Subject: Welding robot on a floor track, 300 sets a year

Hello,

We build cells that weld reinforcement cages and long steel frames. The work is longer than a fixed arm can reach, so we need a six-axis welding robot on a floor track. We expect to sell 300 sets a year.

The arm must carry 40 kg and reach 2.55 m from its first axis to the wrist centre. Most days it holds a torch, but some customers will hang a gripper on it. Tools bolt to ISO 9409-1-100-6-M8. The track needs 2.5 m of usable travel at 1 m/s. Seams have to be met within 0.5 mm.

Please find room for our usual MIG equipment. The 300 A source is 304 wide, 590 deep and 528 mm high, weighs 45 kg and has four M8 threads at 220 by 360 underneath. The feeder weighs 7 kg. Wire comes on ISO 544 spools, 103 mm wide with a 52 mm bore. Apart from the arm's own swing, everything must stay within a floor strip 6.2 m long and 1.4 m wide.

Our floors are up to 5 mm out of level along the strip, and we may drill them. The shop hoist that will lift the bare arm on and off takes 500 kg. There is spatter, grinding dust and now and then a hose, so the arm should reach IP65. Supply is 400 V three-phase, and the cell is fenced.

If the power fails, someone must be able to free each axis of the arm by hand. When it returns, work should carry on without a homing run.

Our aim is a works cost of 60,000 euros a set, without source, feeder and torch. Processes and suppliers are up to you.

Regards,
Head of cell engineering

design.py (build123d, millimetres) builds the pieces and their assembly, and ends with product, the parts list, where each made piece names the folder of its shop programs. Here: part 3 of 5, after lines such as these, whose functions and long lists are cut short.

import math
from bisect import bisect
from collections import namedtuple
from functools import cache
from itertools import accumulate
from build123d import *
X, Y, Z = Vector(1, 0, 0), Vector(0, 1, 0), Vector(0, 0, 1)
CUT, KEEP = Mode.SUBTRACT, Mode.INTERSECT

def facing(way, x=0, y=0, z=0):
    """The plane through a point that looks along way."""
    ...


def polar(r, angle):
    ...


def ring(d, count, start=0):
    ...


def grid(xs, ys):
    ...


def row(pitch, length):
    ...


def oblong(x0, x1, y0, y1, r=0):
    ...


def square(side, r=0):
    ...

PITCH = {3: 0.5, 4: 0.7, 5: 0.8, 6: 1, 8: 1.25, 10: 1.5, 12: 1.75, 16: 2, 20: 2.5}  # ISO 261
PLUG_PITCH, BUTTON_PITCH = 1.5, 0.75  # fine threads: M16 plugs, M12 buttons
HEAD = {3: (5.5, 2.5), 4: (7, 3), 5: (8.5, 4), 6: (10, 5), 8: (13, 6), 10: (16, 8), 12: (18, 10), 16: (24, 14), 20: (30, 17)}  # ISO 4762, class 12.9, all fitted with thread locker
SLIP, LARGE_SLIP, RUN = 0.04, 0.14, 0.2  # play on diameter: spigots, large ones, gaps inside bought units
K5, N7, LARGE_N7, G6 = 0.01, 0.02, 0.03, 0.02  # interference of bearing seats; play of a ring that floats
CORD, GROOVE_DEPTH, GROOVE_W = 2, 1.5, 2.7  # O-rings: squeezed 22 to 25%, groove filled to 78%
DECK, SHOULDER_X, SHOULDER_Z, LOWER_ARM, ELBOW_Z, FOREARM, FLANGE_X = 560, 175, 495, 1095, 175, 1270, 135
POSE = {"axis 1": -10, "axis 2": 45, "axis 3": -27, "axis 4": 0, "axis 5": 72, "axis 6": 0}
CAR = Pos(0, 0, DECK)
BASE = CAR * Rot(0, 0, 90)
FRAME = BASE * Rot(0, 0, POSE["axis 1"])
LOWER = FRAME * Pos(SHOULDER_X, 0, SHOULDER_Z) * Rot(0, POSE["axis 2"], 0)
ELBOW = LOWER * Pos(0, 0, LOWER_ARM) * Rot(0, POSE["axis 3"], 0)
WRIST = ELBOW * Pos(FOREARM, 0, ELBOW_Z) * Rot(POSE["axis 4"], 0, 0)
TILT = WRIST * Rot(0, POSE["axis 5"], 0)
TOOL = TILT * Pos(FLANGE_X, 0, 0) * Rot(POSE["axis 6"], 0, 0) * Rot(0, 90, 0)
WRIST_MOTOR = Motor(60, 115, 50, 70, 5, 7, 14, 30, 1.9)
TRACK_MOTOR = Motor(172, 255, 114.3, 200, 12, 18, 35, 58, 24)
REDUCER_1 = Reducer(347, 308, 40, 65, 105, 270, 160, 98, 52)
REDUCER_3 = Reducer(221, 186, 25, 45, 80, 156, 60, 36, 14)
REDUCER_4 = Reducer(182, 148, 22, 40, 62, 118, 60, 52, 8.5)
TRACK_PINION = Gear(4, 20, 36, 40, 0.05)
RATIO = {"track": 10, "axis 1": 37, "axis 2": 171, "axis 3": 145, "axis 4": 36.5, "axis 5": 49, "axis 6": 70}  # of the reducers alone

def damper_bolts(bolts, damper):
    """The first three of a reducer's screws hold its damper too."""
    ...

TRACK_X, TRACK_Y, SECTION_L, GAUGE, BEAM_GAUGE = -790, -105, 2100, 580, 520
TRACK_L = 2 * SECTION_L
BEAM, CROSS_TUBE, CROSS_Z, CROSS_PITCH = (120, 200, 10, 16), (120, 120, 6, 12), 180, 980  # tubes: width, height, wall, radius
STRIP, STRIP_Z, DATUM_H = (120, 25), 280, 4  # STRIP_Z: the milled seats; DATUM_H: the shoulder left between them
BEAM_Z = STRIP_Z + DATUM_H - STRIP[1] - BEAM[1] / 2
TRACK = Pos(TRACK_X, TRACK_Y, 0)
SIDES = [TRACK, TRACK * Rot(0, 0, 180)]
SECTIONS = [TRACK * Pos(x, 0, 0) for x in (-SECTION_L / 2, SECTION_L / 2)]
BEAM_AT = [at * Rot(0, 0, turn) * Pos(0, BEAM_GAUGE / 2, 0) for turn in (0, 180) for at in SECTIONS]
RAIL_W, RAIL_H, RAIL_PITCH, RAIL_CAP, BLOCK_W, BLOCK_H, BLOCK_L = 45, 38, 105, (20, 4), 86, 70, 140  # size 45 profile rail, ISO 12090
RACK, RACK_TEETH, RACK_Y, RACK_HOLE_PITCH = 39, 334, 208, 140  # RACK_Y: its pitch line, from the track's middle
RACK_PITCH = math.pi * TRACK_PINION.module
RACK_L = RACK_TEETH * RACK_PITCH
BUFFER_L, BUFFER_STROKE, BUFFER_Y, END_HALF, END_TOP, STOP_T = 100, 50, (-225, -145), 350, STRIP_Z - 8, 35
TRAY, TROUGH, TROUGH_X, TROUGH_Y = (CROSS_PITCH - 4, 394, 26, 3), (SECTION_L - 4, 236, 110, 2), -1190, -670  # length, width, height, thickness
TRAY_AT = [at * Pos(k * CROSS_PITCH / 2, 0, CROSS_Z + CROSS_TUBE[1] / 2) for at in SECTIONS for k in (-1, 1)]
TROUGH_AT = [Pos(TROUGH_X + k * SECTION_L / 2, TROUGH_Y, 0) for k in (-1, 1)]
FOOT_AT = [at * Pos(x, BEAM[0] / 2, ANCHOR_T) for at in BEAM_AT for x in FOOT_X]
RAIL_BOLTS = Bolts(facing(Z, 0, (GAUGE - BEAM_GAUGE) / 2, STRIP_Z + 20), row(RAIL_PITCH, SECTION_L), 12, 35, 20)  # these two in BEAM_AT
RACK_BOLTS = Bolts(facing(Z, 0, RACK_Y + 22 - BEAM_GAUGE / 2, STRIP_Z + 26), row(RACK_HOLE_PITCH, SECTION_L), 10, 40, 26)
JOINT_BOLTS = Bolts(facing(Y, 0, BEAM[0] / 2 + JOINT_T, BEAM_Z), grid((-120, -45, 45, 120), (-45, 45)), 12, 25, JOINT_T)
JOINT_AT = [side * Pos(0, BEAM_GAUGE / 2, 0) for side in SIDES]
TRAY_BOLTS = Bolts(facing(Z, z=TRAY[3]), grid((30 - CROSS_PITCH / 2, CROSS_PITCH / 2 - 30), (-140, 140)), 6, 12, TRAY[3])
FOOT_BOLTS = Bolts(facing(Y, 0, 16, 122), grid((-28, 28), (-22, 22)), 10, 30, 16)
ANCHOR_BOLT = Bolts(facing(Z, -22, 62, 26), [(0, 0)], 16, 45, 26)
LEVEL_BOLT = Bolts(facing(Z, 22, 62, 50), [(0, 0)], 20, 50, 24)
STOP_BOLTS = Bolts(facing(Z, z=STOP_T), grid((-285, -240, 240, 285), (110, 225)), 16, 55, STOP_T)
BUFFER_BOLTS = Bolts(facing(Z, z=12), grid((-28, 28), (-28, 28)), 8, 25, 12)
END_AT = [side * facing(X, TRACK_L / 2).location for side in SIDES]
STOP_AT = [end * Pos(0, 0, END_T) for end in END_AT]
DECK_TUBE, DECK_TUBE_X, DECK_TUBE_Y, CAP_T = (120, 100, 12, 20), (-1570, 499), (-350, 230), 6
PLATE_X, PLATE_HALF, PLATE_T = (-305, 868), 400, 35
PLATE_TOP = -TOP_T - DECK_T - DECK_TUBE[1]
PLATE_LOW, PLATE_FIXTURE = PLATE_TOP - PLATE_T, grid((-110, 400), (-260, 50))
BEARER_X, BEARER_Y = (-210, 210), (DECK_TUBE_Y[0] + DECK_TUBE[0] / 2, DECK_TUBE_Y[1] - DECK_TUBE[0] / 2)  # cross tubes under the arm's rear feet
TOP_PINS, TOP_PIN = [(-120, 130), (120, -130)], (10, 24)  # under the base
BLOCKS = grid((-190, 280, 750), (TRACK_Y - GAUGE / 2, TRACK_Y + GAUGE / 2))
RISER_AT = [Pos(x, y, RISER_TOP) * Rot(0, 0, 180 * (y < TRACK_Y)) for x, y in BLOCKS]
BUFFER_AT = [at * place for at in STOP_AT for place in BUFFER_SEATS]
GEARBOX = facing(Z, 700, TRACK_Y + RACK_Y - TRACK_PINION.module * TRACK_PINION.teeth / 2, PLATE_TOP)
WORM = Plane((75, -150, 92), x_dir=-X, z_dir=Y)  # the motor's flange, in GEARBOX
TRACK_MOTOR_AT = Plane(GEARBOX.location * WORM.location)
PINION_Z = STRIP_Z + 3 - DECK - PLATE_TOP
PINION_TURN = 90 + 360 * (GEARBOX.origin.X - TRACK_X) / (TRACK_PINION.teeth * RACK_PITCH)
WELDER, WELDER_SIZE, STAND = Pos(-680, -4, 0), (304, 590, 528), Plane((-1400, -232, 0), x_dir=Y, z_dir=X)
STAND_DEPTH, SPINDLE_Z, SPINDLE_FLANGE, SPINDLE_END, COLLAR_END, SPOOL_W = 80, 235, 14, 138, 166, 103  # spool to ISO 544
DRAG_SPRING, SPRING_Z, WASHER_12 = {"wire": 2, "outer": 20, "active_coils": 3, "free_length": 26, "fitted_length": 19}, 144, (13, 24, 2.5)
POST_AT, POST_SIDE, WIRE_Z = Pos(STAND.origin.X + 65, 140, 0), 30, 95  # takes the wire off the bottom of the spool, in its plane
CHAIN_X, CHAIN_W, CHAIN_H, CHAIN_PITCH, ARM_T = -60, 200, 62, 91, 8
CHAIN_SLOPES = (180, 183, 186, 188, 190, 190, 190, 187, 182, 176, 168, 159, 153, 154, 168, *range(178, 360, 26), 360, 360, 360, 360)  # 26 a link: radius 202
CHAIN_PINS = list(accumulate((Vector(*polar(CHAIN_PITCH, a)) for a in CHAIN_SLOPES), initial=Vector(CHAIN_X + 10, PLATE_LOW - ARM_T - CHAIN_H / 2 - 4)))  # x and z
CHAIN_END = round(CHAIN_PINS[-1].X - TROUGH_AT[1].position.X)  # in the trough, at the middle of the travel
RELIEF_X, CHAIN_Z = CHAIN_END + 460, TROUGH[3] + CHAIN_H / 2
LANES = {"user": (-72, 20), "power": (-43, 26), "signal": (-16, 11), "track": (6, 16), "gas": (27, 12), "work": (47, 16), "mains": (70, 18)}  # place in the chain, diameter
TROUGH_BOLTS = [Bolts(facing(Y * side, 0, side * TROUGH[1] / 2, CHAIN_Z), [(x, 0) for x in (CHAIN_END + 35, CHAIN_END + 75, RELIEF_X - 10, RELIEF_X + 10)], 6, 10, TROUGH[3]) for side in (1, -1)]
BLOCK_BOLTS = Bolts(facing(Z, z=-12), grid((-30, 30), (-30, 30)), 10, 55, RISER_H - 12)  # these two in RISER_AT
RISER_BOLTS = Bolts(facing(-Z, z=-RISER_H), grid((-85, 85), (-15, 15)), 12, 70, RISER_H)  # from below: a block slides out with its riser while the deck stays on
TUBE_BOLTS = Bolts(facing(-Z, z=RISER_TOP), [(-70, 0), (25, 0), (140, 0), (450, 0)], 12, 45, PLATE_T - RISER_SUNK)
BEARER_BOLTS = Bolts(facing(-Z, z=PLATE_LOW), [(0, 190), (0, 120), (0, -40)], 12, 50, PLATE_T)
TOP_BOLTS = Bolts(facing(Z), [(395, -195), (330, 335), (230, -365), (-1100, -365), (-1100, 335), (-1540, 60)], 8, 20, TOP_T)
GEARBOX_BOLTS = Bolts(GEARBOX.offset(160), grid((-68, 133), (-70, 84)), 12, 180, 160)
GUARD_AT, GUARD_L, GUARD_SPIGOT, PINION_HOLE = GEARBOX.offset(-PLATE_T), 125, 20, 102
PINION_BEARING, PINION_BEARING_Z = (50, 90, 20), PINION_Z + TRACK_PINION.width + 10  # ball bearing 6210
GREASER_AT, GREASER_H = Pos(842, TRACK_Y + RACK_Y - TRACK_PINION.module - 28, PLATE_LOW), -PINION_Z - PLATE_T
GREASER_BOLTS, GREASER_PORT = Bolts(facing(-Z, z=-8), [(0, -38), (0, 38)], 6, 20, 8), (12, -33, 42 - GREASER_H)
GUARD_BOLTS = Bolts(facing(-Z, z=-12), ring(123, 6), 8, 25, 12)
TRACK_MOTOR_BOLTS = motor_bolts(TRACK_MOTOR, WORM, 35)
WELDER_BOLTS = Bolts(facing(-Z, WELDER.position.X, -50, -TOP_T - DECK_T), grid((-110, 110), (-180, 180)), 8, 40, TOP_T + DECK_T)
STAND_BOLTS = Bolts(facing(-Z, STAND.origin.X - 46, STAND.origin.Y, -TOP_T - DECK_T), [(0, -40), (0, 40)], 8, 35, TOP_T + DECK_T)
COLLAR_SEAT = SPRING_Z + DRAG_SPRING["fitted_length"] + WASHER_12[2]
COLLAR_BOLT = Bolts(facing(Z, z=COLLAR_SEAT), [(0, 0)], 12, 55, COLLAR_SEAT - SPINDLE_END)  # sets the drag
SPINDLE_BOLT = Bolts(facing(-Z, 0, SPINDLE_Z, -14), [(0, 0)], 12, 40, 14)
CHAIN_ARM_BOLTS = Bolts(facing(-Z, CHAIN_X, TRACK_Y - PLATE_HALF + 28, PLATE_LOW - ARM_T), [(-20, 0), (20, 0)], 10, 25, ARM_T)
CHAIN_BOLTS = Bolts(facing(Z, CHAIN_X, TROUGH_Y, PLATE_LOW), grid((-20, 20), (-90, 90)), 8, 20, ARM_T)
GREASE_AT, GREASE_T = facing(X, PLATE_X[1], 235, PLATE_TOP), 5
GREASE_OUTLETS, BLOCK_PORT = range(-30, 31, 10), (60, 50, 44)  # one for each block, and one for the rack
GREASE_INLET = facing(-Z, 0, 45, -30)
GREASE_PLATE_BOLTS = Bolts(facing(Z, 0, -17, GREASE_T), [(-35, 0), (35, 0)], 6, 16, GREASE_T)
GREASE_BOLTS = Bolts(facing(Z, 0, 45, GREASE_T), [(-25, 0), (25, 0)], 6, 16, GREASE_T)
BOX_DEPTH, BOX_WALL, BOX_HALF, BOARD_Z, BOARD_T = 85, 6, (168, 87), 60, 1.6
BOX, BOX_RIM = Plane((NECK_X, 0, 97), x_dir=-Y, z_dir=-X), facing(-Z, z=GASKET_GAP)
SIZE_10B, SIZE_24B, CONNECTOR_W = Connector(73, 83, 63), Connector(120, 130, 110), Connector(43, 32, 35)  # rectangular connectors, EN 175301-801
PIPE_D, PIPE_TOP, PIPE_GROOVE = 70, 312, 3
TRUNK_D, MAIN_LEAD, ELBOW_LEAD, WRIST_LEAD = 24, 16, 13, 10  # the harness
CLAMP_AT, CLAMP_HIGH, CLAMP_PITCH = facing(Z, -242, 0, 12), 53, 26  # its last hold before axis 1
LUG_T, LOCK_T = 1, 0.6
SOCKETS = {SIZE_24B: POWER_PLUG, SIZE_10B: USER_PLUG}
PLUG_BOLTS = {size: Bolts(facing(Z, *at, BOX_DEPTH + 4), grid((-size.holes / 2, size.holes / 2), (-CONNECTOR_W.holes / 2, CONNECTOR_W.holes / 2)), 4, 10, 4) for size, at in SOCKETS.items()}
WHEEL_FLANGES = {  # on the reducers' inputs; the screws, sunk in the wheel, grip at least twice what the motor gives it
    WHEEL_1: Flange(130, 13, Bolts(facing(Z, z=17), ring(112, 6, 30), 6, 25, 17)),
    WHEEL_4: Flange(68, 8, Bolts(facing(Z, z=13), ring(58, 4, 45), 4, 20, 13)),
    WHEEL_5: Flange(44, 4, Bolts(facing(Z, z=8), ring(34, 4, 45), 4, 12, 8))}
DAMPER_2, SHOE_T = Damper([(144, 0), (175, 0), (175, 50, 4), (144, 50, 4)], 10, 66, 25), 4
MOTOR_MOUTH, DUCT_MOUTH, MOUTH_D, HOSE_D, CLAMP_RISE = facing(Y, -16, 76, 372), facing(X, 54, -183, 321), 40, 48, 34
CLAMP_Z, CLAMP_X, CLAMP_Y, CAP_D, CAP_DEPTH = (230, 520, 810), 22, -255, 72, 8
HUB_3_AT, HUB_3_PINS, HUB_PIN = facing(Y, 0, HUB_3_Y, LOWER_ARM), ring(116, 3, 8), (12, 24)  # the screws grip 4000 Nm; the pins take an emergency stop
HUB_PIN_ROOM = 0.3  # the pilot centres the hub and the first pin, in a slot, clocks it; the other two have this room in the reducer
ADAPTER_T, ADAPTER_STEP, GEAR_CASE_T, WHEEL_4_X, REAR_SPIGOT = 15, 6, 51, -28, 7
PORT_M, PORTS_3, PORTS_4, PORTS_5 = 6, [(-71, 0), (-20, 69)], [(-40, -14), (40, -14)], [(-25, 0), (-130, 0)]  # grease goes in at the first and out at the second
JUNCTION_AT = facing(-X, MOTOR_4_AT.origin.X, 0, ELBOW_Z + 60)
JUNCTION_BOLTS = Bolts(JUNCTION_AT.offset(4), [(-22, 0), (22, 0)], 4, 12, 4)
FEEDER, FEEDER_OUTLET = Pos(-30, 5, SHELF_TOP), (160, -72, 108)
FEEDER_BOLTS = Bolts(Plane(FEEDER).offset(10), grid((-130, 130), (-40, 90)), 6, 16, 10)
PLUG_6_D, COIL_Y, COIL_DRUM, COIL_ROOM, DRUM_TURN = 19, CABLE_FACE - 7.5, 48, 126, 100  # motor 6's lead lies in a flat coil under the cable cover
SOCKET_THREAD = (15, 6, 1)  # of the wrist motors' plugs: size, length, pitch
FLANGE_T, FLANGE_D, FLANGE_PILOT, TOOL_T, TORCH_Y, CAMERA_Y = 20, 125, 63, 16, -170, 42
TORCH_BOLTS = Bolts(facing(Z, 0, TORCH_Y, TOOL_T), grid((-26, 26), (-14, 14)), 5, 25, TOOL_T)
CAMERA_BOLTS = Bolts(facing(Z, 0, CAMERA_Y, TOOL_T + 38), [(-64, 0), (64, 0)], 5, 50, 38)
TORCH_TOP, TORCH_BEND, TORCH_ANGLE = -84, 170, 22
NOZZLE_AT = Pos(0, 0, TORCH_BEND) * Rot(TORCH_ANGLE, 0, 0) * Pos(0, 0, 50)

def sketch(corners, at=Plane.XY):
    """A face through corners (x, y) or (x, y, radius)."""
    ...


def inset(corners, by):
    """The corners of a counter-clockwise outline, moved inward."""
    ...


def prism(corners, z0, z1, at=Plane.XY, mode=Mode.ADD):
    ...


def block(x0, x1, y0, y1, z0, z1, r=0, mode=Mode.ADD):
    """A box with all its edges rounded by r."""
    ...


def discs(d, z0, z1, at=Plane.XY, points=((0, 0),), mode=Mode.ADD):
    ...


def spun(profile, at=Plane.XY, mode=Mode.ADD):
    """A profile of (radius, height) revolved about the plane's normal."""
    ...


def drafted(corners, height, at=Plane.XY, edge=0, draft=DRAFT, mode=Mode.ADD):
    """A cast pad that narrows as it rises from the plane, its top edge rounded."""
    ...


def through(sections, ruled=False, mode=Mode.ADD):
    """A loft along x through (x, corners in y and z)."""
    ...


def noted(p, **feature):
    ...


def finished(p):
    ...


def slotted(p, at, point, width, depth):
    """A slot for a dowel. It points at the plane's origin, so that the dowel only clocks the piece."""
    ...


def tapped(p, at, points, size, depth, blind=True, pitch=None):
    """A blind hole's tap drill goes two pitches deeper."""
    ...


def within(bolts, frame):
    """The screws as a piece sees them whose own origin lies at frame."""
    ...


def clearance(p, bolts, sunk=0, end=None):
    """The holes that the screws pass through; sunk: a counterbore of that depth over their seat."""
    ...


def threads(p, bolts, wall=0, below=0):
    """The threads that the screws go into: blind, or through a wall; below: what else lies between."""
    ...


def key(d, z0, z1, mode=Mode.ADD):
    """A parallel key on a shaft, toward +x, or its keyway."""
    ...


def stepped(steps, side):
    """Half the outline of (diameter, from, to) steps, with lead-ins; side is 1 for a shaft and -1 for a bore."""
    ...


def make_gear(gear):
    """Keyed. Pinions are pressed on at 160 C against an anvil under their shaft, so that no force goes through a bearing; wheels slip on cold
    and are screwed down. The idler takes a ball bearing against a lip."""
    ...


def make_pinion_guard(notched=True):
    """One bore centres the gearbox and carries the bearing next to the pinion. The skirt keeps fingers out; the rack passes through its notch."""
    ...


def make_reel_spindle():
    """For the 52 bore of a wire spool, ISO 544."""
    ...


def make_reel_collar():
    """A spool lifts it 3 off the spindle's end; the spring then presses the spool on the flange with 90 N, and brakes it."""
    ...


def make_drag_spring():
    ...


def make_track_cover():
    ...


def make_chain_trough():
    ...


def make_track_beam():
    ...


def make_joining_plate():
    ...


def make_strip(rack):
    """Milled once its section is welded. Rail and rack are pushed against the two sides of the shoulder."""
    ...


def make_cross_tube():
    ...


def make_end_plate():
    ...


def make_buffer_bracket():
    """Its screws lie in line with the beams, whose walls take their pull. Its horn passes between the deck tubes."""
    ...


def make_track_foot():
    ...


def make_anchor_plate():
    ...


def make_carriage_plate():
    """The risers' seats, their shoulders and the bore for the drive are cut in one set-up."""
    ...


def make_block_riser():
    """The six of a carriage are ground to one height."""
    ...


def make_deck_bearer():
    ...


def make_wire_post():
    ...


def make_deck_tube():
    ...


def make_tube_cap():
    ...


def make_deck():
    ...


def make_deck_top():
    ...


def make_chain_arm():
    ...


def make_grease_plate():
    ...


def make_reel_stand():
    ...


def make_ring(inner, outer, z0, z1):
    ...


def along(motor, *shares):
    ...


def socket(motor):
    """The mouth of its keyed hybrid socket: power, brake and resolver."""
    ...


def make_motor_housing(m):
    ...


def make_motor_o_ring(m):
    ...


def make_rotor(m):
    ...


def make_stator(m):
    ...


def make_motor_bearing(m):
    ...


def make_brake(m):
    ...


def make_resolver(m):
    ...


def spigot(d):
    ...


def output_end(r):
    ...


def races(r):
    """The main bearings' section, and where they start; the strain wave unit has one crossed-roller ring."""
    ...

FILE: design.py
def make_reducer_output(r, *bolts):
    with BuildPart() as p:
        end, bore, (size, starts) = output_end(r), (r.bore + RUN) / 2, races(r)
        spun([(0, -4), *stepped([(spigot(r.pilot), -4, 0), (r.output, 0, end)], 1), (bore, end), (bore, 20.1), (bore + 3, 20.1), (bore + 3, 11.9), (0, 11.9)])
        for deep, z0, z1 in [(4, 4, 10), *((size, z, z + 2 * size) for z in starts)]:
            spun(oblong(r.output / 2 - deep - 0.05, r.output, z0 - 0.05, z1 + 0.05), mode=CUT)
        if r is REDUCER_1:
            discs(PIPE_D, -4, 12, mode=CUT)
            discs(PIPE_D + 2 * GROOVE_DEPTH, PIPE_GROOVE, PIPE_GROOVE + GROOVE_W, mode=CUT)
        if r is REDUCER_3:
            deep = HUB_PIN[1] / 2 + 2
            slotted(p, Plane.XY.offset(deep), HUB_3_PINS[0], HUB_PIN[0] + SLIP, deep)
            discs(HUB_PIN[0] + HUB_PIN_ROOM, 0, deep, points=HUB_3_PINS[1:], mode=CUT)
        if r is REDUCER_4:  # with its own cable pipe
            discs(30, 11, r.length + GEAR_CASE_T)
            discs(24, -4, r.length + GEAR_CASE_T, mode=CUT)
        for b in bolts:
            if b.seat.z_dir.Z > 0:
                clearance(p, b, end - b.grip)
            else:
                threads(p, b)
    return finished(p)


def make_main_bearing(r):
    size = races(r)[0]
    return make_ring(r.output - 2 * size, r.output + RUN, 0, 2 * size)


def make_reducer_seal(r):
    return make_ring(r.output - 9.2, r.output + RUN, 4, 10)


def make_reducer_input(r, end, wheel=None, motor=None, bore=0):
    """It ends in a flange and a keyed seat for a wheel, or in a keyed socket for the motor whose flange lies at end."""
    with BuildPart() as p:
        if wheel:
            flange = WHEEL_FLANGES[wheel]
            shank = [(r.bore, 20, end - flange.thickness), (flange.d, end - flange.thickness, end)]
            spun([(bore / 2, 12), *stepped([(r.bore + 6, 12, 20), *shank, (wheel.bore - SLIP, end, end + wheel.width)], 1), (bore / 2, end + wheel.width)])
            key(wheel.bore, end, end + wheel.width - 1)
            threads(p, within(flange.bolts, Pos(0, 0, -end)), flange.thickness)
        else:
            discs(r.bore + 6, 12, 20)
            discs(r.bore, 20, end - 6)
            discs(motor.shaft, end - motor.reach, end, mode=CUT)
            key(motor.shaft, end - motor.reach, end, CUT)
    return finished(p)


def make_track_gearbox():
    with BuildPart() as p:
        block(-85, 150, -88, 100, 0, 176, 5)
        for z0, z1 in ((24, 62), (70, 108), (116, 152)):
            block(144, 160, -52, 66, z0, z1, 3, CUT)
        prism(square(TRACK_MOTOR.side, 14), 0, 24, WORM)
        prism(square(140, 30), 24, 64, WORM)
        spun([(0, -30), *stepped([(PINION_BEARING[1] - SLIP, -30, 1)], 1), (0, 1)])
        discs(TRACK_MOTOR.spigot, 0, 5, WORM, mode=CUT)
        discs(46 + RUN, 0, 230.1, WORM, mode=CUT)
        discs(50 + RUN, -30, 176, mode=CUT)
        discs(58 + RUN, -30, 40.1, mode=CUT)
        discs(106, 76.9, 107.1, mode=CUT)
        clearance(p, within(GEARBOX_BOLTS, GEARBOX), 16)
        threads(p, TRACK_MOTOR_BOLTS, 24)
    return finished(p)


def make_gearbox_cap():
    with BuildPart() as p:
        spun([(0, 176), (84, 176), (84, 181, 2), (34, 181), (32, 178), (0, 178)])
        discs(12, 181, 184, points=ring(140, 8))
    return p.part


def make_worm():
    with BuildPart() as p:
        discs(46, 8, 230)
        discs(TRACK_MOTOR.shaft, 8, TRACK_MOTOR.reach, mode=CUT)
        key(TRACK_MOTOR.shaft, 8, TRACK_MOTOR.reach, CUT)
    return p.part


def make_worm_wheel():
    with BuildPart() as p:
        top, shoulder = PINION_Z + TRACK_PINION.width, PINION_BEARING_Z + PINION_BEARING[2]
        spun([(0, PINION_Z), *stepped([(TRACK_PINION.bore, PINION_Z, top), (PINION_BEARING[0] + K5, top, shoulder), (58, shoulder, 40), (50, 40, 77), (103, 77, 107), (50, 107, 172)], 1), (0, 172)])
        key(TRACK_PINION.bore, PINION_Z + 2, top)
    return p.part


# ---------------------------------------------------------------- bought: track parts


def rail_section(play=0):
    right = [(RAIL_W / 2 + play, 0), (RAIL_W / 2 + play, 11), (16 + play, 17), (16 + play, 22 - play), (RAIL_W / 2 + play, 28 - play), (RAIL_W / 2 + play, 34), (18, RAIL_H + play)]
    return right + [(-y, z) for y, z in right[::-1]]


def make_rail():
    with BuildPart() as p:
        half, lead = TRACK_L / 2, inset(rail_section(), 1)
        through([(-half, lead), (3 - half, rail_section()), (half - 3, rail_section()), (half, lead)], True)
        clearance(p, RAIL_BOLTS._replace(seat=facing(Z, z=RAIL_BOLTS.grip), points=row(RAIL_PITCH, TRACK_L)), RAIL_H - RAIL_BOLTS.grip)
    return finished(p)


def make_guide_block():
    with BuildPart() as p:
        block(-BLOCK_L / 2 + 20, BLOCK_L / 2 - 20, -BLOCK_W / 2, BLOCK_W / 2, 9.5, BLOCK_H)
        block(-BLOCK_L / 2, BLOCK_L / 2, -41, 41, 10, BLOCK_H - 3)  # end caps with wipers
        discs(9, 40, BLOCK_PORT[1], facing(Y, BLOCK_PORT[0], 0, BLOCK_PORT[2]))
        prism(rail_section(0.05), -BLOCK_L, BLOCK_L, facing(X), CUT)
        tapped(p, facing(Z, z=BLOCK_H), BLOCK_BOLTS.points, BLOCK_BOLTS.size, 17)
    return finished(p)


def make_rack():
    with BuildPart() as p:
        m, lean = TRACK_PINION.module, math.tan(math.radians(20))
        tip, root = RACK_PITCH / 4 - m * lean, RACK_PITCH / 4 + 1.25 * m * lean
        flanks = [(RACK_PITCH * (k + 0.5) - RACK_L / 2 + x, y) for k in range(RACK_TEETH) for x, y in ((-root, 1.25 * m), (-tip, -m), (tip, -m), (root, 1.25 * m))]
        prism([(-RACK_L / 2, 1.25 * m), *flanks, (RACK_L / 2, 1.25 * m), (RACK_L / 2, RACK - m), (-RACK_L / 2, RACK - m)], 0, RACK)
        bolts = within(RACK_BOLTS, Pos(0, RACK_Y - BEAM_GAUGE / 2, STRIP_Z))
        clearance(p, bolts._replace(points=row(RACK_HOLE_PITCH, TRACK_L)), RACK - RACK_BOLTS.grip)
    return finished(p)


def stud(p, size, length, pitch=None):
    discs(size, -length, 0)
    noted(p, kind="stud", at=Plane.XY, points=[(0, 0)], d=size, depth=length, pitch=pitch or PITCH[size])


def make_buffer():
    with BuildPart() as p:
        discs(45, -110, BUFFER_L - BUFFER_STROKE - 14)
        prism(square(76, 8), 0, BUFFER_BOLTS.grip)
        clearance(p, BUFFER_BOLTS)
    return finished(p)


def make_buffer_rod():
    """Drawn run out."""
    with BuildPart() as p:
        head = BUFFER_L - 14
        spun([(0, head - BUFFER_STROKE), (7, head - BUFFER_STROKE), (7, head), (18, head), (18, BUFFER_L, 3), (0, BUFFER_L)])
    return p.part


def make_cable_chain():
    """Its last link pivots in the end brackets, and the loop rolls."""
    with BuildPart() as p:
        links = []
        for k, (pin, slope) in enumerate(zip(CHAIN_PINS, CHAIN_SLOPES)):
            at, out, r = facing(-Y).location * Pos(pin) * Rot(0, 0, slope), CHAIN_W / 2 - 5 * (k % 2), CHAIN_H / 2 - k % 2
            cheek = sketch(oblong(-r, CHAIN_PITCH + r, -r, r, r))
            links += [at * Pos(0, 0, z) * Solid.extrude(cheek, Z * 10) for z in (-out, out - 10)]
            links += [at * Solid.make_box(20, 5, 2 * out - 10, Plane((CHAIN_PITCH / 2 - 10, y, 5 - out))) for y in (1 - r, r - 6)]
            links += [at * Solid.make_cylinder(9, 8, Plane((0, 0, z))) for z in (-CHAIN_W / 2 - 2, CHAIN_W / 2 - 6)]
        add(links)
        for y in (-90, 90):
            block(CHAIN_X - 36, CHAIN_X + 36, y - 9, y + 9, PLATE_LOW - ARM_T - 22, PLATE_LOW - ARM_T)
        threads(p, within(CHAIN_BOLTS, Pos(0, TROUGH_Y, 0)))
    return finished(p)


def make_chain_end_bracket():
    with BuildPart() as p:
        prism([(-22, -22, 21), (90, -22, 4), (90, 22, 4), (-22, 22, 21)], -15, -TROUGH[3])
        discs(18, -15, 0, mode=CUT)
        tapped(p, facing(Z, z=-TROUGH[3]), [(x - CHAIN_END, 0) for x, _ in TROUGH_BOLTS[0].points[:2]], TROUGH_BOLTS[0].size, 13, False)
    return finished(p)


def make_strain_relief():
    with BuildPart() as p:
        half = TROUGH[1] / 2 - TROUGH[3]
        block(RELIEF_X - 20, RELIEF_X + 20, -half, half, CHAIN_Z - 24, CHAIN_Z + 24)
        for y, d in LANES.values():
            discs(d + 0.5, -20, 20, facing(X, RELIEF_X, y, CHAIN_Z), mode=CUT)
        for bolts in TROUGH_BOLTS:
            threads(p, bolts._replace(points=bolts.points[2:]))
    return finished(p)


def make_grease_distributor():
    with BuildPart() as p:
        block(-36, 36, 28, 62, -30, 0, 2)
        discs(7, 22, 28, facing(Y, z=-15), [(x, 0) for x in GREASE_OUTLETS])
        threads(p, GREASE_BOLTS)
        tapped(p, GREASE_INLET, [(0, 0)], 12, 14)
    return finished(p)


def make_grease_pump():
    with BuildPart() as p:
        spun([(0, 0), (12, 0), (12, 8), (35, 26), (35, 100), (37, 100), (37, 150, 6), (0, 150)])
        stud(p, 12, 10)
    return finished(p)


def make_rack_greaser():
    """The felt wheel in its housing rolls on the rack."""
    with BuildPart() as p:
        prism(oblong(-20, 20, -47, 47, 6), -GREASER_BOLTS.grip, 0)
        prism(square(40, 4), -GREASER_H / 2 - 4, 0)
        block(-24, 48, -27, 27, -GREASER_H, -GREASER_H / 2, 2)
        discs(9, 0, 8, facing(Y, *GREASER_PORT))
        clearance(p, GREASER_BOLTS)
    return finished(p)


def make_grease_nipple():
    with BuildPart() as p:
        prism(ring(8, 6), 0, 3)
        spun([(0, 3), (2.2, 3), (2.2, 5), (3.25, 6.5), (2, 9), (0, 9)])
        stud(p, PORT_M, 6)
    return finished(p)


def make_grease_plug():
    with BuildPart() as p:
        stud(p, PORT_M, 6)
        prism(ring(3.5, 6), -3, 0, mode=CUT)
    return finished(p)


def make_wire_inlet():
    with BuildPart() as p:
        prism(ring(20, 6), 0, 6)
        discs(13, 6, 24)
        stud(p, 12, POST_SIDE)
        spun([(0, -POST_SIDE), (4.5, -POST_SIDE), (1.5, 10 - POST_SIDE), (1.5, 24), (0, 24)], mode=CUT)
    return finished(p)


# ---------------------------------------------------------------- bought: welding equipment


def make_welder_case():
    w, d, h = WELDER_SIZE[0] / 2, WELDER_SIZE[1] / 2, WELDER_SIZE[2]
    with BuildPart() as p:
        prism([(-w, 44), (w, 44), (w, h, 12), (-w, h, 12)], -d, d - 16, facing(-Y))
        add([Pos(x, 152, 98 + 16 * k) * Rot(18, 0, 0) * Solid.make_box(12, 100, 7, Plane((-6, -50, 0))) for x in (-w, w) for k in range(23)], mode=CUT)  # louvres
        for side in (X, -X):
            panel = Plane(side * w, x_dir=Z.cross(side), z_dir=side)
            discs(10, 0, 3, panel, grid((-d + 36, 0, d - 36), (62, h - 44)))  # screw heads
            prism(oblong(-d, d, h - 28, h - 26), -1, 0, panel, CUT)  # seam under the roof
    return p.part


def make_welder_front():
    w, h = WELDER_SIZE[0] / 2 - 22, WELDER_SIZE[2]
    with BuildPart() as p:
        drafted(oblong(-w, w, 44, h, 14), 30, edge=6)
        for x0, x1, z0, z1, floor in ((-92, 92, 352, 496, 22), (-112, 72, 212, 318, 24), (-108, 76, 66, 192, 3)):
            prism(oblong(x0, x1, z0, z1, 10), floor, 31, mode=CUT)
        for x in (-44, 44):  # meters
            prism(oblong(x - 32, x + 32, 450, 482, 3), 22, 25)
        discs(30, 22, 42, points=[(-46, 420), (46, 420), (0, 382)])  # knobs
        discs(28, 24, 38, points=grid((-78, -20, 38), (238, 286)))  # sockets
        discs(46, 3, 46, points=[(-58, 110), (26, 110)])  # output studs
        discs(10, 30, 33, points=grid((104,), (90, 170, 250, 310)))
    return p.part


def make_welder_base():
    w, d = WELDER_SIZE[0] / 2 + 6, WELDER_SIZE[1] / 2 + 6
    with BuildPart() as p:
        prism(oblong(-w, w, -d - 8, d, 24), 0, 44)
        threads(p, within(WELDER_BOLTS, WELDER))
    return finished(p)


def make_welder_handle():
    w = WELDER_SIZE[0] / 2
    with BuildPart() as p:
        discs(28, -w + 20, w - 20, facing(X, z=20))
        for x in (-w, w - 36):
            prism([(-34, 0), (60, 0), (22, 38, 18), (-34, 38, 18)], x, x + 36, facing(X))
    return p.part


def make_feeder_base():
    with BuildPart() as p:
        right = [(109, 40), (109, 0), (140, 0), (140, 10), (118, 10), (118, 52)]
        prism(right + [(-x, z) for x, z in right[::-1]], -102, 102, facing(-Y))
        clearance(p, within(FEEDER_BOLTS, FEEDER))
    return finished(p)


def make_feeder_motor():
    with BuildPart() as p:
        block(-30, 80, -70, 80, 10, 40, 4)
    return p.part


def make_feeder_case():
    with BuildPart() as p:
        prism([(-100, 52), (100, 52), (100, 135, 10), (62, 165, 6), (30, 165), (22, 188, 6), (-22, 206, 10), (-100, 206, 8)], -115, 115, facing(X))
        prism(oblong(-30, 84, 66, 146, 10), -116, -107, facing(X), CUT)
        discs(38, -135, -107, facing(X), [(-4, 116), (56, 104)])  # control and power sockets
        discs(16, -140, -107, facing(X), [(24, 80)])  # wire inlet
        discs(40, 115, FEEDER_OUTLET[0], facing(X), [FEEDER_OUTLET[1:]])
        block(-12, 12, -104, -99, 70, 112, 2)  # door latch
    return p.part


def make_torch_holder():
    """With its collision switch."""
    with BuildPart() as p:
        spun([(0, 0), (36, 0), (36, -44, 5), (24, -56), (22, TORCH_TOP + 12), (17, TORCH_TOP), (0, TORCH_TOP)])
        threads(p, within(TORCH_BOLTS, Pos(0, TORCH_Y, 0)))
    return finished(p)


def make_torch_neck():
    with BuildPart() as p:
        with BuildLine():
            FilletPolyline((0, 0, 0), (0, 0, TORCH_BEND), NOZZLE_AT.position, radius=120)
        with BuildSketch():
            Circle(11)
        sweep()
        spun([(0, 0), (17, 0), (17, 70), (11, 82), (0, 82)])
    return p.part


def make_torch_nozzle():
    with BuildPart() as p:
        spun([(0, 0), (13, 0), (13, 50), (9.5, 76), (8, 76), (11, 48), (11, 20), (4, 20), (3, 74), (0.6, 74), (0.6, 90), (0, 90)])
    return p.part


def make_camera():
    with BuildPart() as p:
        prism(oblong(-100, 100, -27, 27, 10), 0, 46)
        discs(30, 43, 46, points=[(-36, 0), (36, 0)], mode=CUT)
        clearance(p, within(CAMERA_BOLTS, Pos(0, CAMERA_Y, TOOL_T)), 8)
    return finished(p)


# ---------------------------------------------------------------- bought: small parts


@cache
def make_screw(size, length):
    with BuildPart() as p:
        head, across = HEAD[size]
        spun([(0, -length), (size / 2 - 0.4, -length), (size / 2, 0.4 - length), (size / 2, 0), (head / 2, 0), (head / 2, 0.9 * size), (head / 2 - 0.1 * size, size), (0, size)])
        prism(ring(across / math.cos(math.pi / 6), 6), 0.45 * size, size, mode=CUT)
    return p.part


def make_pin(d, length):
    with BuildPart() as p:
        spun([(0, 0), *stepped([(d, 0, length)], 1), (0, length)])
    return p.part


def make_bearing_ring(size, outer):
    bore, outside, width = size
    middle = bore + 0.4 * (outside - bore)
    with BuildPart() as p:
        play = 0.03 * outer
        race = [(middle / 2 + play + 1.5 * ridge, z) for ridge, z in ((0, 0), (0, width / 3 - play), (1, width / 3 - play), (1, 2 * width / 3 + play), (0, 2 * width / 3 + play), (0, width))]
        spun(race + [((outside if outer else bore) / 2, z) for z in (width, 0)])
    return p.part


def make_lip_seal(bore, outside, width):
    with BuildPart() as p:
        a, b = bore / 2, outside / 2
        spun([(a, 0), (a + 1.5, 0), (a + 1.5, width - 2), (b - 1.5, width - 2), (b - 1.5, 0), (b, 0), (b, width), (a, width)])
    return p.part


def make_sealing_cap():
    with BuildPart() as p:
        spun([(0, 0), (CAP_D / 2, 0, 1), (CAP_D / 2, -CAP_DEPTH), (CAP_D / 2 - 2.5, -CAP_DEPTH), (CAP_D / 2 - 2.5, -2.5), (0, -2.5)])
    return p.part


def make_cable_seal():
    """Split, so that it goes round the harness once the plugs have passed the hole. Drawn loose: its screws then squeeze
    the rubber a tenth shorter, which closes it on the cable."""
    with BuildPart() as p:
        bore, r = TRUNK_D / 2 + 1, MOUTH_D / 2
        spun([(bore, -8), (r, -8), (r, 1), (r + 3, 1), (r + 3, 5, 2), (bore, 5)])
        discs(3, 3, 5, points=ring(33, 4), mode=CUT)
    return p.part


def make_motor_lead_seal():
    """The same for the leads of motors 1 and 2, side by side."""
    with BuildPart() as p:
        discs(52, 0, 10)
        discs(MAIN_LEAD + 2, 0, 10, points=[(-11, 0), (11, 0)], mode=CUT)
        discs(3, 8, 10, points=grid((-10, 10), (-17, 17)), mode=CUT)
    return p.part


def make_cable_clamp():
    with BuildPart() as p:
        at = facing(X, z=CLAMP_HIGH)
        discs(18, 0, CLAMP_HIGH - 18)
        prism(oblong(-42, 42, -20, 20, 8), -10, 10, at)
        discs(MAIN_LEAD + 0.5, -10, 10, at, [(-CLAMP_PITCH, 0), (CLAMP_PITCH, 0)], CUT)
        discs(TRUNK_D + 0.5, -10, 10, at, mode=CUT)
        stud(p, 8, 10)
    return finished(p)


def make_motor_6_plug():
    """It reaches through the trunnion, to where fingers get at it under the cable cover."""
    with BuildPart() as p:
        length = 5.5 - COIL_Y - socket(WRIST_MOTOR).X
        spun([(0, 0), *stepped([(PLUG_6_D, 0, length)], 1), (0, length)])
        stud(p, *SOCKET_THREAD)
    return finished(p)


def make_oil_plug():
    with BuildPart() as p:
        stud(p, 16, 10, PLUG_PITCH)
        prism(ring(9, 6), -5, 0, mode=CUT)
    return finished(p)


def damper_ends(bolts, d):
    """The planes of its two ends, x along the radius, looking clockwise."""
    middle = math.degrees(math.atan2(*bolts.points[1][::-1]))
    return [Rot(0, 0, middle + side * d.arc / 2) * Plane.XZ.location for side in (-1, 1)]


def shoe_places(bolts, d):
    first, last = damper_ends(bolts, d)
    return [first * Pos(0, 0, -SHOE_T), last]


def make_damper_shoe(d):
    """Spreads the lug's blow over the whole section."""
    with BuildPart() as p:
        prism(d.section, 0, SHOE_T)
    return p.part


def make_damper(bolts, d):
    """A lug on the lower arm meets one end or the other."""
    with BuildPart() as p:
        revolve(damper_ends(bolts, d)[0] * sketch(d.section), Axis.Z, d.arc)
        for at in shoe_places(bolts, d):
            prism(oblong(50, 200, -1, 60), 0, SHOE_T, Plane(at), CUT)
        clearance(p, within(damper_bolts(bolts, d), bolts.seat), d.section[-1][1] - d.foot, d.foot)
    return finished(p)


def make_hose_clamp():
    with BuildPart() as p:
        discs(20, 0, CLAMP_RISE - HOSE_D / 2 - 1)
        discs(HOSE_D + 9, -9, 9, facing(X, z=CLAMP_RISE))
        discs(HOSE_D + 2, -11, 11, facing(X, z=CLAMP_RISE), mode=CUT)
        stud(p, 8, 14)
    return finished(p)


def connector_outline(length, r, width=CONNECTOR_W.body):
    return oblong(-length / 2, length / 2, -width / 2, width / 2, r)


def make_connector_socket(size):
    with BuildPart() as p:
        prism(connector_outline(size.holes + 10, 4), 0, 4)
        prism(connector_outline(size.body, 5), 4, 26)
        prism(connector_outline(size.cut_out - 2, 6, CONNECTOR_W.cut_out - 1), -16, 0)
        clearance(p, within(PLUG_BOLTS[size], Pos(*SOCKETS[size], BOX_DEPTH)))
    return finished(p)


def make_connector_hood(size, side_entry):
    with BuildPart() as p:
        drafted(connector_outline(size.body, 9), 44 if side_entry else 62, facing(Z, z=26), 5, 2)
        discs(7, -26, 26, facing(Y, z=34), ring(size.body - 32, 2))
        discs(*((26, 30, 56, facing(-X, z=48)) if side_entry else (34, 86, 112)))
    return p.part


def make_signal_connector():
    with BuildPart() as p:
        prism(ring(31, 6), 0, 5)
        spun([(0, 5), (11, 5), (11, 16), (14, 16), (14, 34), (11, 36), (8, 62), (0, 62)])
        stud(p, 16, 8, PLUG_PITCH)
    return finished(p)


def make_brake_button():
    """The plunger lies below the rim of its collar, where only a fingertip presses it."""
    with BuildPart() as p:
        spun([(0, 0), (9, 0), (9, 7), (7, 7), (7, 1), (5, 1), (5, 3, 1), (0, 3)])
        stud(p, 12, 14, BUTTON_PITCH)
        discs(8, BOARD_Z - BOX_DEPTH, -14)
    return finished(p)


def make_earth_lug():
    with BuildPart() as p:
        prism(oblong(-5, 5, -10, 5, 4), 0, LUG_T)
        discs(6, -16, -7, facing(Y, z=3.2))
        discs(5.3, 0, LUG_T, mode=CUT)
    return p.part


def make_harness_junction():
    with BuildPart() as p:
        prism(oblong(-28, 28, -9, 9, 4), 0, 4)
        block(-16, 16, -15, 15, 4, 70)
        clearance(p, within(JUNCTION_BOLTS, JUNCTION_AT))
    return finished(p)


# ---------------------------------------------------------------- placing

ORANGE, GREY, BLACK, RED, WHITE = "#f07d1a paint", "#c9cbcd paint", "#1b1b1d paint", "#b5121f paint", "#ececea paint"
IRON, ALLOY, STEEL, GEAR_STEEL = "ductile iron", "aluminium A356", "mild steel S235", "case-hardening steel 16MnCr5"  # elbow housing, forearm and wrist go out for T6 as raw castings
NBR = "black rubber", "rubber NBR"
LINKS = {"track": Location(), "carriage": CAR, "base": BASE, "frame": FRAME, "lower arm": LOWER, "elbow": ELBOW, "forearm": WRIST, "tilt": TILT, "flange": TOOL}
PIECES, BODIES, COPIES = {}, {"track": []}, {}


def made(material, finish):
    return {"material": material, "finish": finish}


def bought(name, kg, finish="steel", material="steel"):
    return {"bought": name, "grams": round(1000 * kg, 1), "finish": finish, "material": material}


def put(name, entry, piece, link, *places, rides=None):
    """Copies of a piece at places in a link's frame. They ride on that link, or on the body named."""
    entry = entry if "bought" in entry else {"folder": name.lower().replace(" ", "_"), **entry}
    ends = [(f, [tuple(f["at"].from_local_coords((*point, z))) for z in (0, -f["depth"])]) for f in getattr(piece, "features", []) if f["kind"] in ("tapped", "stud") for point in f["points"]]
    if ends and "bought" in entry:
        entry = {**entry, "threads": [{"male": f["kind"] == "stud", "d": f["d"], "pitch": f["pitch"], "from": a, "to": b} for f, (a, b) in ends]}
    PIECES[name], copies = entry, []
    for place in places or [Location()]:
        COPIES.setdefault(name, []).append(f"{name}-{len(COPIES.get(name, [])) + 1}")
        BODIES.setdefault(rides or link.replace("base", "carriage"), []).append(COPIES[name][-1])
        copies.append(Compound.cast(piece.wrapped.Moved((LINKS[link] * (place.location if isinstance(place, Plane) else place)).wrapped)))
    return copies


def screws(name, bolts, link, *frames, rides=None, **look):
    places = [(f.location if isinstance(f, Plane) else f) * bolts.seat.location * Pos(*point) for f in frames or [Location()] for point in bolts.points]
    return put(name, {"bought": f"ISO4762 M{bolts.size}x{bolts.length}", **look}, make_screw(bolts.size, bolts.length), link, *places, rides=rides)


def on(plane, z=0, turn=0):
    return plane.location * Pos(0, 0, z) * Rot(0, 0, turn)


def point(link, *xyz):
    return [round(v, 3) for v in (LINKS[link] * Pos(*xyz)).position]


def way(link, vector):
    return [round(v, 7) for v in (LINKS[link] * Pos(*vector)).position - LINKS[link].position]


def step(link, toward, travel, *names):
    """These copies, or all copies of these pieces, come from that side."""
    return {"put": [copy for name in names for copy in COPIES.get(name, [name])], "from": way(link, toward), "travel": travel}


def steps(link, toward, travel, *names):
    return [step(link, toward, travel, *([name] if isinstance(name, str) else name)) for name in names]


def sideways(link, name, bolts):
    """Screws that are brought in from the side, over their holes."""
    outward = [(bolts.seat.from_local_coords(spot) - bolts.seat.origin).normalized() for spot in bolts.points]
    return [{"put": [copy], "path": [way(link, bolts.seat.z_dir * (bolts.length + 5)), way(link, out * 200)]} for copy, out in zip(COPIES[name], outward)]


def motor_parts(size, n=1):
    return [f"{size} motor {part}-{n}" for part in ("housing", "stator", "rotor", "brake", "resolver", "O-ring")] + [f"{size} motor bearing-{2 * n - k}" for k in (0, 1)]


def reducer_parts(n):
    return [name for name in COPIES if name.startswith(f"Reducer {n} ")]


def hinge(name, link, moves, plane, limits=None):
    joint = {"name": name, "type": "hinge", "on": link.replace("base", "carriage"), "moves": moves, "at": point(link, *plane.origin), "axis": way(link, plane.z_dir)}
    return {**joint, "range": [limit - POSE.get(name, 0) for limit in limits]} if limits else joint


def cable(d, finish, *runs):
    """runs: (link, point, point, ...). A point may carry its direction as three more numbers; else it follows its neighbours."""
    marks = [(link, Vector(point(link, *mark[:3])), mark[3:]) for link, *run in runs for mark in run]
    out = []
    for k, (link, here, heading) in enumerate(marks):
        legs = [leg.normalized() for leg in (here - marks[max(k - 1, 0)][1], marks[min(k + 1, len(marks) - 1)][1] - here) if leg.length]
        tangent = Vector(way(link, heading)) if heading else sum(legs, Vector())
        out.append([link.replace("base", "carriage"), list(here), list(tangent.normalized())])
    return {"d": d, "finish": finish, "through": out}


def into(motor, at):
    return *at.from_local_coords(socket(motor)), *(-at.x_dir)


def at_box(x, y, z, *heading):
    return *BOX.from_local_coords((x, y, z)), *(BOX.from_local_coords(heading) - BOX.origin if heading else ())


def by_chain(lane, finish, *points):
    """A supply line: from the strain relief in the trough, through the chain, and on through points of the carriage."""
    y, d = LANES[lane]
    fixed = [tuple((TROUGH_AT[1] * Pos(RELIEF_X + x, y, CHAIN_Z)).position) for x in (20, -20)]
    return cable(d, finish, ("track", *fixed), ("carriage", *((pin.X, TROUGH_Y + y, pin.Y) for pin in CHAIN_PINS[::-1]), *points))


def coil(first, last):
    """Points on the two turns of motor 6's lead, counted in eighths of a turn from the outside."""
    outer, inner = (COIL_ROOM - WRIST_LEAD) / 2 - 4, (COIL_DRUM + WRIST_LEAD) / 2
    return [(x, COIL_Y, z) for x, z in (polar(outer + (inner - outer) * k / 16, 120 - 45 * k) for k in range(first, last + 1))]


def on_tilt(*spot):
    """A point of the wrist, as the tilting housing sees it."""
    return tuple((TILT.inverse() * WRIST * Pos(*spot)).position)


def grease_line(k, *points):
    """From outlet k over the far edge of the carriage plate, and under it."""
    x, y, edge = PLATE_X[1] - 15, GREASE_AT.origin.Y + GREASE_OUTLETS[k], TRACK_Y + PLATE_HALF
    lane = x - 75 + 6 * k
    return cable(4, "white plastic", ("carriage", (x, y, PLATE_TOP + 22, 0, 0, -1), (x - 16, y, PLATE_TOP + 6, -1, 0, 0), (lane, edge - 4, PLATE_TOP + 6, 0, 1, 0),
                                      (lane, edge + 20, PLATE_TOP - PLATE_T / 2, 0, 0, -1), (lane, edge - 4, PLATE_LOW - 6, 0, -1, 0), *points))


def to_block(k, x, y):
    """Along the plate's underside, across it for the near rail, and down into the block's end cap."""
    z, far, near, port = PLATE_LOW - 6, 276 - 5 * k, -290 - 5 * k, Vector(x, y, STRIP_Z - DECK) + Vector(BLOCK_PORT)
    cross, ahead = 580 + 5 * k, math.copysign(1, port.X - 600)
    if y < TRACK_Y:
        run = [(750, far, z, -1, 0, 0), (cross + 25, far, z, -1, 0, 0), (cross, far - 25, z, 0, -1, 0), (cross, near + 25, z, 0, -1, 0), (cross + 25 * ahead, near, z, ahead, 0, 0),
               (port.X - 30 * ahead, near, z, ahead, 0, 0), (port.X, near, z - 30, 0, 0, -1)]
    elif ahead < 0:
        run = [(750, far, z, -1, 0, 0), (port.X + 30, far, z, -1, 0, 0), (port.X, far, z - 30, 0, 0, -1)]
    else:
        run = [(port.X - 12, far + 4, z - 30, 0.3, 0, -1)]
    return grease_line(k, *run, (*port, 0, -1, 0))


def clamped(y):
    return [(*CLAMP_AT.from_local_coords((x, y, CLAMP_HIGH)), 1, 0, 0) for x in (-10, 10)]


def in_clamp(at, sign=1):
    return *at.from_local_coords((0, 0, CLAMP_RISE)), *(at.x_dir * sign)


SERVO = "AC servo motor {} kW 400 V, {} Nm, {} Nm peak at {} A, {} rpm at most, with 24 V brake, resolver and thermal protector"
TRACK_SERVO, MAIN_SERVO, SHOULDER_SERVO, ELBOW_SERVO, ROLL_SERVO, WRIST_SERVO = (SERVO.format(*rating) for rating in (
    (6, 26, 65, 40, 3000), (5.5, 22, 54, 55, 5000), (6, 23, 54, 55, 5000), (3, 9.5, 25, 25, 5000), (1, 3.2, 9, 9, 5000), (0.6, 1.9, 5, 5, 5000)))
GEARING = {n: f"{kind}, {RATIO[f'axis {n}']}:1, with output bearing and seal" for n, kind in enumerate((
    "hollow cycloidal reducer, size 200", "cycloidal reducer, size 320", "cycloidal reducer, size 125",
    "hollow cycloidal reducer, size 27", "cycloidal reducer, size 20", "strain wave reducer, size 25"), 1)}
WORM_BOX = f"servo worm gearbox, {RATIO['track']}:1, 250 Nm, 500 Nm peak"
WELDING_SOURCE, WIRE_FEEDER, TORCH = "MIG power source 400 V, 300 A", "four-roll MIG feeder 40 V 220 W", "robot MIG torch 350 A with collision switch"
CONNECTOR, POWER_CONNECTOR = "rectangular connector, size 10B, keyed, 250 V 10 A, 24 poles", "modular rectangular connector, size 24B, keyed, 690 V, 6 x 70 A, 3 x 40 A, 16 x 16 A"
BUFFER = f"hydraulic buffer 45 with flange, stroke {BUFFER_STROKE}, 1350 J"
DAMPERS = {2: "polyurethane damper with steel foot and shoes", 3: "small polyurethane damper with steel foot and shoes"}
NIPPLE, GREASE_PLUG = bought("grease nipple DIN 71412, M6", 0.003, "zinc steel"), bought("screw plug M6, with thread sealant", 0.001)
OIL_PLUG, CABLE_SEAL = bought("magnetic oil plug DIN 906 M16x1.5, with thread sealant", 0.012), bought("split rubber seal for a 24 cable in a 40 hole, with clamp screws", 0.03, *NBR)
GASKET, BLANKING_PLUG, INSULATION = made("rubber NBR", "black rubber"), bought("rubber blanking plug 9", 0.001, *NBR), made("phenolic laminate", "black plastic")
HOSE_CLAMP = bought("hose clamp 48 with M8 stud", 0.05, "black plastic")

if __name__ == "__main__":
    assembly = Compound(children=[
        *put("Track beam", made(STEEL, GREY), make_track_beam(), "track", *[at * Pos(0, 0, BEAM_Z) for at in BEAM_AT]),  # Track beam
        *put("Rack strip", made(STEEL, BLACK), make_strip(True), "track", *[at * Pos(0, 0, STRIP_Z) for at in BEAM_AT[:2]]),  # Rack strip
        *put("Rail strip", made(STEEL, BLACK), make_strip(False), "track", *[at * Pos(0, 0, STRIP_Z) for at in BEAM_AT[2:]]),  # Rail strip

        *put("Cross tube", made(STEEL, GREY), make_cross_tube(), "track", *[at * Pos(k * CROSS_PITCH, 0, CROSS_Z) for at in SECTIONS for k in (-1, 0, 1)]),  # Cross tube
        *put("End plate", made(STEEL, GREY), make_end_plate(), "track", *END_AT[::-1]),  # End plate
        *put("Joining plate", made(STEEL, GREY), make_joining_plate(), "track", *[at * on(JOINT_BOLTS.seat) for at in JOINT_AT]),  # Joining plate
        *screws("Joining screw", JOINT_BOLTS, "track", *JOINT_AT),  # Joining screw
        *put("Track foot", made(IRON, GREY), make_track_foot(), "track", *FOOT_AT),  # Track foot
        *put("Anchor plate", made(STEEL, "zinc steel"), make_anchor_plate(), "track", *FOOT_AT),  # Anchor plate
        *screws("Foot screw", FOOT_BOLTS, "track", *FOOT_AT),  # Foot screw
        *screws("Anchor screw", ANCHOR_BOLT, "track", *FOOT_AT),  # Anchor screw
        *screws("Levelling screw", LEVEL_BOLT, "track", *FOOT_AT),  # Levelling screw
        *put("Rail", bought(f"profile rail, size 45, {TRACK_L} long", 44, "blackened steel"), make_rail(), "track", *[side * Pos(0, GAUGE / 2, STRIP_Z) for side in SIDES]),  # Rail
        *screws("Rail screw", RAIL_BOLTS, "track", *BEAM_AT),  # Rail screw
        *put("Rail cap", bought("closing cap for size 45 rail", 0.001, "black plastic", "PA6"), make_pin(*RAIL_CAP), "track", *[side * Pos(x, GAUGE / 2, STRIP_Z + RAIL_H - RAIL_CAP[1]) for side in SIDES for x, _ in row(RAIL_PITCH, TRACK_L)]),  # Rail cap
        *put("Rack", bought("hardened rack, module 4, matched lengths for 4.2 m", 44, "blackened steel"), make_rack(), "track", TRACK * Pos(0, RACK_Y, STRIP_Z)),  # Rack
        *screws("Rack screw", RACK_BOLTS, "track", *BEAM_AT[:2]),  # Rack screw
        *put("Track cover", made(STEEL, GREY), make_track_cover(), "track", *TRAY_AT),  # Track cover
        *screws("Track cover screw", TRAY_BOLTS, "track", *TRAY_AT),  # Track cover screw
        *put("Buffer bracket", made(STEEL, BLACK), make_buffer_bracket(), "track", *STOP_AT),  # Buffer bracket
        *screws("Buffer bracket screw", STOP_BOLTS, "track", *STOP_AT),  # Buffer bracket screw
        *put("Buffer", bought(BUFFER, 1.5, "blackened steel"), make_buffer(), "track", *BUFFER_AT),  # Buffer
        *put("Buffer rod", bought(BUFFER, 0.2), make_buffer_rod(), "track", *BUFFER_AT),  # Buffer rod
        *screws("Buffer screw", BUFFER_BOLTS, "track", *BUFFER_AT),  # Buffer screw
        *put("Chain trough", made(STEEL, BLACK), make_chain_trough(), "track", *TROUGH_AT),  # Chain trough
        *put("Chain end bracket", bought("fixed-end bracket for cable chain 62 high", 0.4, "zinc steel"), make_chain_end_bracket(), "track", *[TROUGH_AT[1] * on(b.seat) * Pos(CHAIN_END, 0) for b in TROUGH_BOLTS]),  # Chain end bracket
        *put("Strain relief", bought("split strain relief block, seven ways", 0.45, "black plastic", "PA6"), make_strain_relief(), "track", TROUGH_AT[1]),  # Strain relief
        *[copy for bolts in TROUGH_BOLTS for copy in screws("Trough screw", bolts, "track", TROUGH_AT[1])],  # Trough screw

        *put("Carriage plate", made(STEEL, ORANGE), make_carriage_plate(), "carriage"),  # Carriage plate
        *put("Block riser", made(STEEL, "blackened steel"), make_block_riser(), "carriage", *RISER_AT),  # Block riser
        *put("Guide block", bought("ball guide block, size 45, with wipers", 2.7, "blackened steel"), make_guide_block(), "carriage", *[Pos(x, y, STRIP_Z - DECK) for x, y in BLOCKS]),  # Guide block
        *screws("Block screw", BLOCK_BOLTS, "carriage", *RISER_AT),  # Block screw
        *screws("Riser screw", RISER_BOLTS, "carriage", *RISER_AT),  # Riser screw
        *put("Deck", made(STEEL, ORANGE), make_deck(), "carriage"),  # Deck
        *put("Deck tube", made(STEEL, ORANGE), make_deck_tube(), "carriage", *[Pos(0, y, PLATE_TOP + DECK_TUBE[1] / 2) for y in DECK_TUBE_Y]),  # Deck tube
        *put("Tube cap", made(STEEL, ORANGE), make_tube_cap(), "carriage", *[facing(X, x, y, PLATE_TOP + DECK_TUBE[1] / 2) for x, y in grid((DECK_TUBE_X[0] - CAP_T, DECK_TUBE_X[1]), DECK_TUBE_Y)]),  # Tube cap
        *screws("Deck tube screw", TUBE_BOLTS, "carriage", *[Pos(0, y, 0) for y in DECK_TUBE_Y]),  # Deck tube screw
        *put("Deck bearer", made(STEEL, ORANGE), make_deck_bearer(), "carriage", *[Pos(x, 0, PLATE_TOP + DECK_TUBE[1] / 2) for x in BEARER_X]),  # Deck bearer
        *screws("Bearer screw", BEARER_BOLTS, "carriage", *[Pos(x, 0, 0) for x in BEARER_X]),  # Bearer screw
        *put("Deck top", made(STEEL, "steel"), make_deck_top(), "carriage"),  # Deck top
        *screws("Deck top screw", TOP_BOLTS, "carriage"),  # Deck top screw
        *put("Deck dowel", bought("hardened dowel pin 10 x 24", 0.015), make_pin(*TOP_PIN), "carriage", *[Pos(x, y, -TOP_PIN[1]) for x, y in TOP_PINS]),  # Deck dowel
        *put("Track gearbox", bought(WORM_BOX, 14, "#a9aaa8 paint", "aluminium"), make_track_gearbox(), "carriage", GEARBOX),  # Track gearbox
        *put("Track gearbox cap", bought(WORM_BOX, 0.4, "#9c2a30 paint", "aluminium"), make_gearbox_cap(), "carriage", GEARBOX),  # Track gearbox cap
        *put("Track gearbox worm", bought(WORM_BOX, 2.5), make_worm(), "carriage", TRACK_MOTOR_AT, rides="track rotor"),  # Track gearbox worm
        *put("Track gearbox output", bought(WORM_BOX, 6), make_worm_wheel(), "carriage", on(GEARBOX, 0, PINION_TURN), rides="track pinion"),  # Track gearbox output
        *put("Track pinion", made(GEAR_STEEL, "steel"), make_gear(TRACK_PINION), "carriage", on(GEARBOX, PINION_Z, PINION_TURN), rides="track pinion"),  # Track pinion
        *screws("Track gearbox screw", GEARBOX_BOLTS, "carriage"),  # Track gearbox screw
        *put("Track motor housing", bought(TRACK_SERVO, 0.27 * TRACK_MOTOR.kg, WHITE, "aluminium"), make_motor_housing(TRACK_MOTOR), "carriage", TRACK_MOTOR_AT),  # Track motor housing
        *put("Track motor stator", bought(TRACK_SERVO, 0.36 * TRACK_MOTOR.kg, "copper"), make_stator(TRACK_MOTOR), "carriage", TRACK_MOTOR_AT),  # Track motor stator
        *put("Track motor rotor", bought(TRACK_SERVO, 0.22 * TRACK_MOTOR.kg), make_rotor(TRACK_MOTOR), "carriage", TRACK_MOTOR_AT, rides="track rotor"),  # Track motor rotor
        *put("Track motor bearing", bought(TRACK_SERVO, 0.01 * TRACK_MOTOR.kg), make_motor_bearing(TRACK_MOTOR), "carriage", *[on(TRACK_MOTOR_AT, z) for z in along(TRACK_MOTOR, 0.04, 0.615)]),  # Track motor bearing
        *put("Track motor brake", bought(TRACK_SERVO, 0.12 * TRACK_MOTOR.kg, "blackened steel"), make_brake(TRACK_MOTOR), "carriage", TRACK_MOTOR_AT),  # Track motor brake
        *put("Track motor resolver", bought(TRACK_SERVO, 0.01 * TRACK_MOTOR.kg, "brass"), make_resolver(TRACK_MOTOR), "carriage", TRACK_MOTOR_AT),  # Track motor resolver
        *put("Track motor O-ring", bought(TRACK_SERVO, 0.001, *NBR), make_motor_o_ring(TRACK_MOTOR), "carriage", TRACK_MOTOR_AT),  # Track motor O-ring
        *screws("Track motor screw", TRACK_MOTOR_BOLTS, "carriage", GEARBOX),  # Track motor screw
        *put("Pinion bearing inner ring", bought("sealed ball bearing 6210-2RS, 50 x 90 x 20", 0.2), make_bearing_ring(PINION_BEARING, False), "carriage", on(GEARBOX, PINION_BEARING_Z), rides="track pinion"),  # Pinion bearing inner ring
        *put("Pinion bearing outer ring", bought("sealed ball bearing 6210-2RS, 50 x 90 x 20", 0.26), make_bearing_ring(PINION_BEARING, True), "carriage", on(GEARBOX, PINION_BEARING_Z)),  # Pinion bearing outer ring
        *put("Pinion guard", made("aluminium 6061-T6", "aluminium"), make_pinion_guard(), "carriage", GUARD_AT),  # Pinion guard
        *put("Rack greaser", bought("greasing head with felt wheel, module 4", 0.5, "black plastic", "PA6"), make_rack_greaser(), "carriage", GREASER_AT),  # Rack greaser
        *screws("Greaser screw", GREASER_BOLTS, "carriage", GREASER_AT),  # Greaser screw
        *screws("Guard screw", GUARD_BOLTS, "carriage", GUARD_AT),  # Guard screw
        *put("Chain arm", made(STEEL, BLACK), make_chain_arm(), "carriage"),  # Chain arm
        *screws("Chain arm screw", CHAIN_ARM_BOLTS, "carriage"),  # Chain arm screw
        *put("Cable chain", bought("cable chain 200 x 62, pitch 91, radius 200", 7, "black plastic", "PA6"), make_cable_chain(), "carriage", Pos(0, TROUGH_Y, 0)),  # Cable chain
        *screws("Chain screw", CHAIN_BOLTS, "carriage"),  # Chain screw
        *put("Grease plate", made(STEEL, "zinc steel"), make_grease_plate(), "carriage", GREASE_AT),  # Grease plate
        *screws("Grease plate screw", GREASE_PLATE_BOLTS, "carriage", GREASE_AT),  # Grease plate screw
        *put("Grease distributor", bought("progressive grease distributor, seven outlets", 0.5, "zinc steel"), make_grease_distributor(), "carriage", GREASE_AT),  # Grease distributor
        *screws("Distributor screw", GREASE_BOLTS, "carriage", GREASE_AT),  # Distributor screw
        *put("Grease pump", bought("self-contained automatic lubricator with 250 cm3 cartridge", 0.6, "#d8d8d2 plastic", "PA6"), make_grease_pump(), "carriage", on(GREASE_AT) * on(GREASE_INLET)),  # Grease pump
        *put("Welder case", bought(WELDING_SOURCE, 36, RED), make_welder_case(), "carriage", WELDER),  # Welder case
        *put("Welder base", bought(WELDING_SOURCE, 5, BLACK), make_welder_base(), "carriage", WELDER),  # Welder base
        *put("Welder front", bought(WELDING_SOURCE, 3, "#242528 plastic", "PC"), make_welder_front(), "carriage", WELDER * on(facing(-Y, y=16 - WELDER_SIZE[1] / 2))),  # Welder front
        *put("Welder handle", bought(WELDING_SOURCE, 0.4, "black plastic", "PA6"), make_welder_handle(), "carriage", *[WELDER * Rot(0, 0, a) * Pos(0, 50 - WELDER_SIZE[1] / 2, WELDER_SIZE[2]) for a in (0, 180)]),  # Welder handle
        *screws("Welder screw", WELDER_BOLTS, "carriage"),  # Welder screw
        *put("Reel stand", made(ALLOY, "aluminium"), make_reel_stand(), "carriage", STAND),  # Reel stand
        *screws("Reel stand screw", STAND_BOLTS, "carriage"),  # Reel stand screw
        *put("Reel spindle", made("acetal (POM)", "black plastic"), make_reel_spindle(), "carriage", on(STAND) * Pos(0, SPINDLE_Z)),  # Reel spindle
        *screws("Spindle screw", SPINDLE_BOLT, "carriage", STAND),  # Spindle screw
        *put("Reel collar", made("acetal (POM)", "black plastic"), make_reel_collar(), "carriage", on(STAND) * Pos(0, SPINDLE_Z)),  # Reel collar
        *screws("Collar screw", COLLAR_BOLT, "carriage", on(STAND) * Pos(0, SPINDLE_Z)),  # Collar screw
        *put("Drag spring", made("spring steel", "steel"), make_drag_spring(), "carriage", on(STAND) * Pos(0, SPINDLE_Z, SPRING_Z)),  # Drag spring
        *put("Collar washer", {"bought": "ISO7089 M12"}, make_ring(*WASHER_12[:2], 0, WASHER_12[2]), "carriage", on(STAND) * Pos(0, SPINDLE_Z, COLLAR_SEAT - WASHER_12[2])),  # Collar washer
        *put("Wire post", made("aluminium 6063-T6", "aluminium"), make_wire_post(), "carriage", POST_AT),  # Wire post
